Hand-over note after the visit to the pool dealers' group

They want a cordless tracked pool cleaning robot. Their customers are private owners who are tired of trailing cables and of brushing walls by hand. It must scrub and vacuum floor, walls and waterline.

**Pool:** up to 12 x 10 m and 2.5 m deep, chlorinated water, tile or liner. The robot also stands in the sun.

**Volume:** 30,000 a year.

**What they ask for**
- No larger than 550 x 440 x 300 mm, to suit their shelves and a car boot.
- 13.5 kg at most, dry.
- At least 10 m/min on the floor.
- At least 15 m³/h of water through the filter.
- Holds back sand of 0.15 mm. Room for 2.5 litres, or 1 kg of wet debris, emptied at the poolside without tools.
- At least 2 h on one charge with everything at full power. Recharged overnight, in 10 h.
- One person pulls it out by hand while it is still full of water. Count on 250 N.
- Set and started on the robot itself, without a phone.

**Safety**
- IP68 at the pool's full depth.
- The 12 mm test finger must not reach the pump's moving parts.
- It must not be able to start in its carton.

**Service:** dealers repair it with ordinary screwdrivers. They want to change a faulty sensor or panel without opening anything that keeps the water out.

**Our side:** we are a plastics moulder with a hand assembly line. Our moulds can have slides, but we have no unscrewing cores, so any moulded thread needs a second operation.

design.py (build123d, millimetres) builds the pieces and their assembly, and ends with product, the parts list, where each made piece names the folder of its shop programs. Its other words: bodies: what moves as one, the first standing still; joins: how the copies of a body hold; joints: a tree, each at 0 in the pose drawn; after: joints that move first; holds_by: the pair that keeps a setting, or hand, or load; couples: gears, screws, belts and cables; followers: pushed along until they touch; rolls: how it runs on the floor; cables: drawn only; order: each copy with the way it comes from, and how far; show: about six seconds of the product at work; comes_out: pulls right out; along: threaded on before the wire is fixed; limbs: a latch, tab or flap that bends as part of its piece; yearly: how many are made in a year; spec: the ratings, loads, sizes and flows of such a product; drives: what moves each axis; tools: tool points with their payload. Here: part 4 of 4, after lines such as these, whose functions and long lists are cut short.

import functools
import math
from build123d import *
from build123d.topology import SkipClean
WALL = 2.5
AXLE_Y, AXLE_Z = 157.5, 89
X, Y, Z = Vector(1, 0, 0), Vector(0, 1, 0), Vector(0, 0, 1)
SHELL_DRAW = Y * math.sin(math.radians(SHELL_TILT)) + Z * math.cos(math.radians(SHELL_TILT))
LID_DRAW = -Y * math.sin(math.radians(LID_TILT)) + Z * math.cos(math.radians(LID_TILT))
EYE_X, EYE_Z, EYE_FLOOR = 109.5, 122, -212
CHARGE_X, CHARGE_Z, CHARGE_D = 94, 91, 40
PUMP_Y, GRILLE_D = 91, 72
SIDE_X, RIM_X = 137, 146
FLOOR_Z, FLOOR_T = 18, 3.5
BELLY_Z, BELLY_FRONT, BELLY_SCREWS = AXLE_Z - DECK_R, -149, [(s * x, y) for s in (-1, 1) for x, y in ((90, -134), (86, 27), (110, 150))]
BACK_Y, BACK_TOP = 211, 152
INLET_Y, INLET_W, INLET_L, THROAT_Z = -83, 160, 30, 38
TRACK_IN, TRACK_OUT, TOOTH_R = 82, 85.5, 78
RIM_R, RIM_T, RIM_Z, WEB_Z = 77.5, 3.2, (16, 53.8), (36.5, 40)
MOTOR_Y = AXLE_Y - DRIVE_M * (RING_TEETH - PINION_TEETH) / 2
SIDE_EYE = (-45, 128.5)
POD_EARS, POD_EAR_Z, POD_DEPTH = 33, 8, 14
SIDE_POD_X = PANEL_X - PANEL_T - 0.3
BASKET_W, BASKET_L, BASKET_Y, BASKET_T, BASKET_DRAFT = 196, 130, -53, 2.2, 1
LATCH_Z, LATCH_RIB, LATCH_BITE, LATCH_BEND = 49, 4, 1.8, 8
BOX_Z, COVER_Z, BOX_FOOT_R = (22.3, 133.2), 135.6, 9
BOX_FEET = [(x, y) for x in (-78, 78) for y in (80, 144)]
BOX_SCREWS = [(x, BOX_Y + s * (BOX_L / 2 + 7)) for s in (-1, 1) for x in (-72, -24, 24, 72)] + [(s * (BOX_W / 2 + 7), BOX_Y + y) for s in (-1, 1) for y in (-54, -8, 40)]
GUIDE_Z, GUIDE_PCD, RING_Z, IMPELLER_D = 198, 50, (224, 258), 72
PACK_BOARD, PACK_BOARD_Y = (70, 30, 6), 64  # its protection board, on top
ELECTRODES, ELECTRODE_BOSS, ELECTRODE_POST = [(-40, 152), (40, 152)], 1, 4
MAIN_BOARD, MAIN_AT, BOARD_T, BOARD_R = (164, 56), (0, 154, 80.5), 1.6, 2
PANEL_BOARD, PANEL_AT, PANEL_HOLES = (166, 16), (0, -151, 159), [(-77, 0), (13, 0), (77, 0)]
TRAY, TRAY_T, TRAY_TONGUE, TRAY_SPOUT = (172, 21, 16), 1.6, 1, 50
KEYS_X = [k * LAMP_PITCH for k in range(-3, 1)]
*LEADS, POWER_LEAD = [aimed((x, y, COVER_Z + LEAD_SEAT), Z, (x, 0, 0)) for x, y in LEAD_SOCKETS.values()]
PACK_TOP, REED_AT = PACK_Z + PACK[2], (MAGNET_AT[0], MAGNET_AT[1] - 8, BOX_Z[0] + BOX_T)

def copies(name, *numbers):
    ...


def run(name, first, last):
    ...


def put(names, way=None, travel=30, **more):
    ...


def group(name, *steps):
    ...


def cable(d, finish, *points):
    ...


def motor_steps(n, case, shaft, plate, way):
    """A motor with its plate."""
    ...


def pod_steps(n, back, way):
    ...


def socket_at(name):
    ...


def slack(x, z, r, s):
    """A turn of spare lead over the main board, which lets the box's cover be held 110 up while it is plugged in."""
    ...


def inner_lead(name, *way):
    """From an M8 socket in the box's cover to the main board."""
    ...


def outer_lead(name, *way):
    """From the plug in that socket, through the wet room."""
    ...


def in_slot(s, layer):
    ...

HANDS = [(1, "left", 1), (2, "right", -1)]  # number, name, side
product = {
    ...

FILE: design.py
    # The tracks meet the floor, not the wheels, and each side runs on its own to steer
    "rolls": {"along": [0, -1, 0], "wheels": [["left track", "Rear wheel-1"], ["right track", "Rear wheel-2"]], "driven_by": "left track"},
    "tools": [{"on": "Basket-1", "at": [0, BASKET_Y, 90], "payload_kg": 1}],
    # Supply: the pack gives 25.2 V, up to 8 A, to the main board's J1, through a 10 A fuse and the power switch Q1. The socket charges it at 29.4 V 1.3 A through J9.
    # Rails behind Q1: 25.2 V for the three bridges; 12 V 20 mA from U9 for the pump bridge's gates; 5 V 0.6 A from U1 for Hall sensors, infrared pods and the panel's lamps;
    # 3.3 V 0.4 A from U2 for processor, gyroscope and radio, whose antenna is printed on its module.
    # Rail before Q1: 4.1 V from U10 for the sleeping panel, which watches the POWER key and the timer; the robot takes 0.05 mA when off.
    # Left gearmotor: bridge U3, J2, 2 A peak. Right gearmotor: U4, J3, 2 A peak. Pump: U5, J4, 4.9 A peak, Hall sensors on J5.
    # Panel: J6. Front pods: J7 and J8. Side pods: J12 and J13. These and J9 leave the box by M8 plugs, so that each unit comes off with its lead.
    # Water electrodes: J11. Q1 conducts only while the panel holds the RUN line on J6 high: the POWER key, or a broken lead, cuts all three drives and every rail behind it.
    # The reed switch on J10 keeps Q1 open, whatever the panel does, while the magnet cap is fitted.
    "cables": [
        cable(5, "red rubber", ((8, PACK_BOARD_Y, PACK_TOP + PACK_BOARD[2]), Z), ((34, 62, 97), (1, 0, 0.1)), ((60, 66, 100), (1, 0.4, 0.3)), ((78, 90, 110), (0, 1, 0.25)), ((77, 112, 111), (0, 1, -0.15)), (socket_at("J1"), -Z)),  # two cores in a sleeve
        *[cable(4, "black rubber", ((s * 14, MOTOR_Y + 12, AXLE_Z + 12), (s * 0.6, 0.7, 0.6)), ((s * 31, 128.5, 104), (s, 0.5, -0.5)), (socket_at(name), -Z)) for s, name in ((1, "J2"), (-1, "J3"))],
        *[cable(d, "black rubber", ((s * 8, PUMP_Y + 19, 121), Y), *slack(0, z, 16, s), ((0, MAIN_AT[1] + 16, z - 8), (-s, 0, -0.2)), ((-s * 10, MAIN_AT[1], z - 11), (s * 0.4, -1, 0)), (socket_at(name), -Z))
          for s, d, z, name in ((1, 4, 126, "J4"), (-1, 3, 117, "J5"))],
        cable(3.2, "grey rubber", ((REED_AT[0], REED_AT[1] + 11, REED_AT[2] + 3), Y), ((-80, 131, 44), (-0.2, 0.3, 1)), ((-84.3, 134, 70), Z), ((-84.3, 134, 92), Z), ((-76, 126, 108), (1, 0, 0)), (socket_at("J10"), -Z)),
        cable(1.6, "yellow rubber", ((ELECTRODES[0][0], ELECTRODES[0][1] + 17, COVER_Z - 2.7), Y), ((-50, 178, 126), (-1, 0, -0.3)), ((-62, 178, 116), -Z), ((-50, 179, 110), X), ((22, 179, 124), X), (socket_at("J11"), -Z)),
        cable(1.6, "yellow rubber", ((ELECTRODES[1][0], ELECTRODES[1][1] + 17, COVER_Z - 2.7), Y), ((28, 178, 128), -X), ((-20, 178, 127), -X), ((-28, 178, 121), -Z), ((-20, 178, 115), X), ((30, 178, 113), X),
              ((socket_at("J11")[0] + 2, *socket_at("J11")[1:]), -Z)),
        *[inner_lead(name, ((s * 50, 82, 112), (-s * 0.4, 1, 0)), ((s * 50, 120, 118), Y), *slack(s * 36, 123, 15, s), (socket_at(name)[:2] + (104,), -Z)) for s, name in ((1, "J7"), (-1, "J8"))],
        *[inner_lead(name, ((s * 57, 104, 112), (-s * 0.2, 1, 0)), *slack(s * 39, 113, 18, s)) for s, name in ((1, "J12"), (-1, "J13"))],
        inner_lead("J9", ((68, 126, 114), (0.4, 1, 0)), *slack(62, 122, 15, 1)),
        inner_lead("J6", ((-48, 57, 111), (1, 0.6, 0)), ((-30, 90, 112), (0.1, 1, 0.1)), ((-30, 124, 113), Y), *slack(-46, 106, 15, 1)),
        outer_lead("J9", ((110, 134, 148), (0.1, 1, -0.5)), ((110, 170, 112), (-0.25, 0.5, -1)), ((CHARGE_X, BACK_Y - 13, CHARGE_Z), Y)),
        outer_lead("J6", ((-110, 26, 152), (-0.3, -1, -0.1)), in_slot(-1, 1), ((-112, -127, 138), (0.7, -1, -0.4)),
                   ((-70, PANEL_AT[1], 116), X), ((TRAY_SPOUT - 22, PANEL_AT[1], 116), X), ((TRAY_SPOUT, PANEL_AT[1], 138), Z), ((TRAY_SPOUT, PANEL_AT[1], PANEL_AT[2]), Z)),
        *[outer_lead(name, ((s * 114, 44, 147), (s * 0.25, -1, -0.15)), in_slot(s, 0), ((s * 116, -143, 126), (-s * 0.2, -1, -0.2)), ((s * EYE_X, EYE_FLOOR + WALL + POD_DEPTH, EYE_Z), -Y)) for s, name in ((1, "J7"), (-1, "J8"))],
        *[outer_lead(name, ((s * 120, 62, 140), (0, -1, -0.4)), ((s * 114, -22, SIDE_EYE[1]), -Y), ((s * (SIDE_X - 3), *SIDE_EYE), X * s), ((s * (SIDE_POD_X - POD_DEPTH), *SIDE_EYE), X * s))
          for s, name in ((1, "J12"), (-1, "J13"))],
    ],
    "order": [
        put("Chassis tub-1"),
        put(run("Ballast", 1, 2), Z, 160), put(run("Ballast screw", 1, 4), -Z), put("Drain flap-1", Y),
        put("Charging socket-1", -Y), put("Socket nut-1", Y),
        group("motor box",
              put("Motor box-1"), put([*run("Battery pad", 1, 2), "Reed switch-1"], Z, 120), put("Battery-1", Z, 120), put("Battery cradle-1", Z, 110), put(run("Cradle screw", 1, 4), Z, 110),
              put("Main board-1", Z, 70), put(run("Board screw", 1, 6), Z, 70), put("Desiccant-1", Z, 80),
              *[step for n, hand, s in HANDS for step in (
                  group(f"{hand} drive", *motor_steps(n, f"Gearmotor-{n}", f"Gearmotor shaft-{n}", f"Motor plate-{n}", X * s),
                        group(f"{hand} cap", put(f"Drive cap-{n}"), put([f"Bearing outer ring-{n}", f"Bearing inner ring-{n}"], -X * s), put(f"Shaft seal-{n}", X * s), put(f"Port seal-{n}", -X * s)),
                        put(f"@{hand} cap", X * s, 50), put(run("Plate screw", 3 * n - 2, 3 * n), -X * s, 100)),
                  put(f"@{hand} drive", X * s, 110), put(run("Port screw", 4 * n - 3, 4 * n), X * s))],
              group("box cover",
                    put("Box cover-1"), put("Box gasket-1", -Z),
                    put([*run("Lead socket", 1, len(LEADS)), "Power socket-1"], Z), put([*run("Lead socket nut", 1, len(LEADS)), "Power socket nut-1"], -Z),
                    put(run("Electrode seal", 1, 2), Z), put(run("Water electrode", 1, 2), Z), put(run("Ring terminal", 1, 2), -Z), put(run("Electrode nut", 1, 2), -Z),
                    group("pump motor", *motor_steps(3, "Pump motor-1", "Pump shaft-1", "Cooling plate-1", Z),
                          group("pump cap", put("Pump cap-1"), put(["Bearing outer ring-3", "Bearing inner ring-3"], -Z), put("Shaft seal-3", Z), put("Shaft seal-4", Z), put("Tower seal-2", -Z)), put("@pump cap", Z, 80)),
                    put("Tower seal-1", Z), put("@pump motor", Z, 70), put(run("Tower screw", 1, 4), Z)),
              put("@box cover", Z, 110), put(run("Box screw", 1, len(BOX_SCREWS)), Z),
              put("Flow guide-1", Z, 60), put(run("Guide screw", 1, 3), Z, 80), put("Impeller-1", Z, 40), put("Shaft screw-3", Z)),
        put("@motor box", Z, 160), put(run("Foot screw", 1, len(BOX_FEET)), -Z),
        *[step for n, hand, s in HANDS for step in (put(f"Side grommet-{n}", X * s, 50), *pod_steps(n + 2, -X * s, X * s))],
        # The plugs come on their units' leads; those of shell and nose go in while these lie beside the tub
        *[put([f"Lead plug-{n}", f"Plug ring-{n}"], Z) for n in range(1, len(LEADS) + 1)], put(["Power plug-1", "Power plug ring-1"], Z),
        put("Brush support-1", Z, 140), put(run("Support screw", 1, 2), Z),
        group("shell", put("Upper shell-1"), put(run("Lens nut", 1, 2), -Z),
              group("touch panel", put("Panel housing-1"), put("Cable seal-1", -Z), put("Panel board-1", Z), put(run("Panel screw", 1, 3), Z), put(run("Key pad", 1, len(KEYS_X)), Z), put("Panel lens-1", Z)), put("@touch panel", Z, 40), put(run("Lens screw", 1, 2), Z)),

        put("@shell", SHELL_DRAW, 200), put(run("Shell screw", 1, 5), X), put(run("Shell screw", 6, 10), -X), put(run("Handle screw", 1, 2), -SHELL_DRAW),
        *[step for n, hand, s in HANDS for step in (
            group(f"{hand} brush", put(f"Brush core-{n}"), put(f"Brush sleeve-{n}", -X * s, 130), put(f"Brush end-{n}", -X * s)),
            put(f"Brush bush-{n}", X * s), put(f"@{hand} brush", -Z, 100), put(f"Brush gear-{n}", X * s, 40),
            put(f"Idler-{n}", X * s), put(f"Idler washer-{n}", X * s), put(f"Idler screw-{n}", X * s),
            put(f"Pinion bush-{n}", X * s), put(f"Drive pinion-{n}", X * s, 60), put(f"Shaft screw-{n}", X * s, 60))],
        # The axle gets its first screw on the bench, and is held by that head while the second is driven
        group("axle", put("Brush axle-1"), put("Axle washer-1", X), put("Axle screw-1", X)), put("@axle", X, 300), put("Axle washer-2", -X), put("Axle screw-2", -X),
        group("nose", put("Nose-1"), *pod_steps(1, Y, Y), *pod_steps(2, Y, Y)), put("@nose", -Y, 80), put(run("Nose screw", 1, 2), X), put(run("Nose screw", 3, 4), -X),
        put("Bottom cover-1", -Z, 50), put(run("Bottom screw", 1, len(BELLY_SCREWS)), -Z),
        group("magnet cap", put("Magnet cap-1"), put("Magnet-1", Z)), put("@magnet cap", -Z),
        *[step for n, hand, s in HANDS for step in (
            put(copies("Wheel bushing", 2 * n - 1, 2 * n), X * s, 60),
            group(f"{hand} track", put(f"Track-{n}"), put([f"Front wheel-{n}", f"Rear wheel-{n}"], X * s, 60)), put(f"@{hand} track", X * s, 60),
            put(copies("Wheel disc", 2 * n - 1, 2 * n), X * s), put(copies("Wheel screw", 2 * n - 1, 2 * n), X * s, 50),
            group(f"{hand} side", put(f"{hand.title()} side panel-1"), put(f"{hand.title()} sweep-1", X * s), put(f"Float-{n}", -X * s, 60)), put(f"@{hand} side", X * s, 70),
            *[step for k in (2 * n - 1, 2 * n) for step in (group(f"wheel cover {k}", put(f"Wheel cover-{k}"), put(f"Ornament-{k}", X * s)), put(f"@wheel cover {k}", X * s))])],
        put("Pump cover-1", Z, 50), put(run("Pump cover screw", 1, 2), Z, 50),
        group("charging cap", put("Charging cap-1"), put("Cap seal-1", -Y)), put("@charging cap", Y),
        group("lid", put("Lid-1"), put("Lid strip-1", LID_DRAW), group("liner", put("Lid liner-1"), put(run("Lid float", 1, 2), Z, 80)), put("@liner", -Z, 120), put(run("Lid screw", 1, 4), -LID_DRAW, 40),
              group("basket", put(run("Long mesh", 1, 2) + run("Short mesh", 1, 2)), put("Basket-1", Z, 140), group("door", put("Basket door-1"), put("Inlet flap-1", Z)), put("@door", -Z, 40), put("Door pin-1", X, 50), put("Door pin-2", -X, 50)),
              put("@basket", -Z), put(run("Basket screw", 1, 4), -Z, 140)),
        put("@lid", Z, 270),
    ],
    "show": [
        {"move": {"impeller": 720, "inlet flap": 50}, "seconds": 0.6},
        {"move": {"left track": 300, "right track": 300, "impeller": 3600}, "seconds": 2.6, "steady": True},
        {"move": {"inlet flap": 0}, "seconds": 0.3},
        {"move": {"lid": 280}, "seconds": 1.3},
        {"move": {"door latch": LATCH_BEND}, "seconds": 0.2},
        {"move": {"door": 60}, "seconds": 1},
    ],
    "spec": {"size": [495, 395, 270], "grams": 12000, "volts": 25.2, "watts": 110, "ip": 68,
             "loads": [{"on": "Upper shell-1", "newtons": 250, "way": [0, 0, 1], "at": [0, -190, 150]},  # lifted full of water
                       {"on": "Rear wheel-1", "newtons": 110, "way": [0, -1, 0], "at": [SIDE_X + WEB_Z[0], AXLE_Y, AXLE_Z - TRACK_IN]}],  # the track's pull when jammed, 9 N m
             "flows": [{"of": "water", "bar": 0.1, "in": [0, INLET_Y, FLOOR_Z], "out": [17, PUMP_Y, RING_Z[1] - 2], "open": {"inlet flap": 60}}]},
}
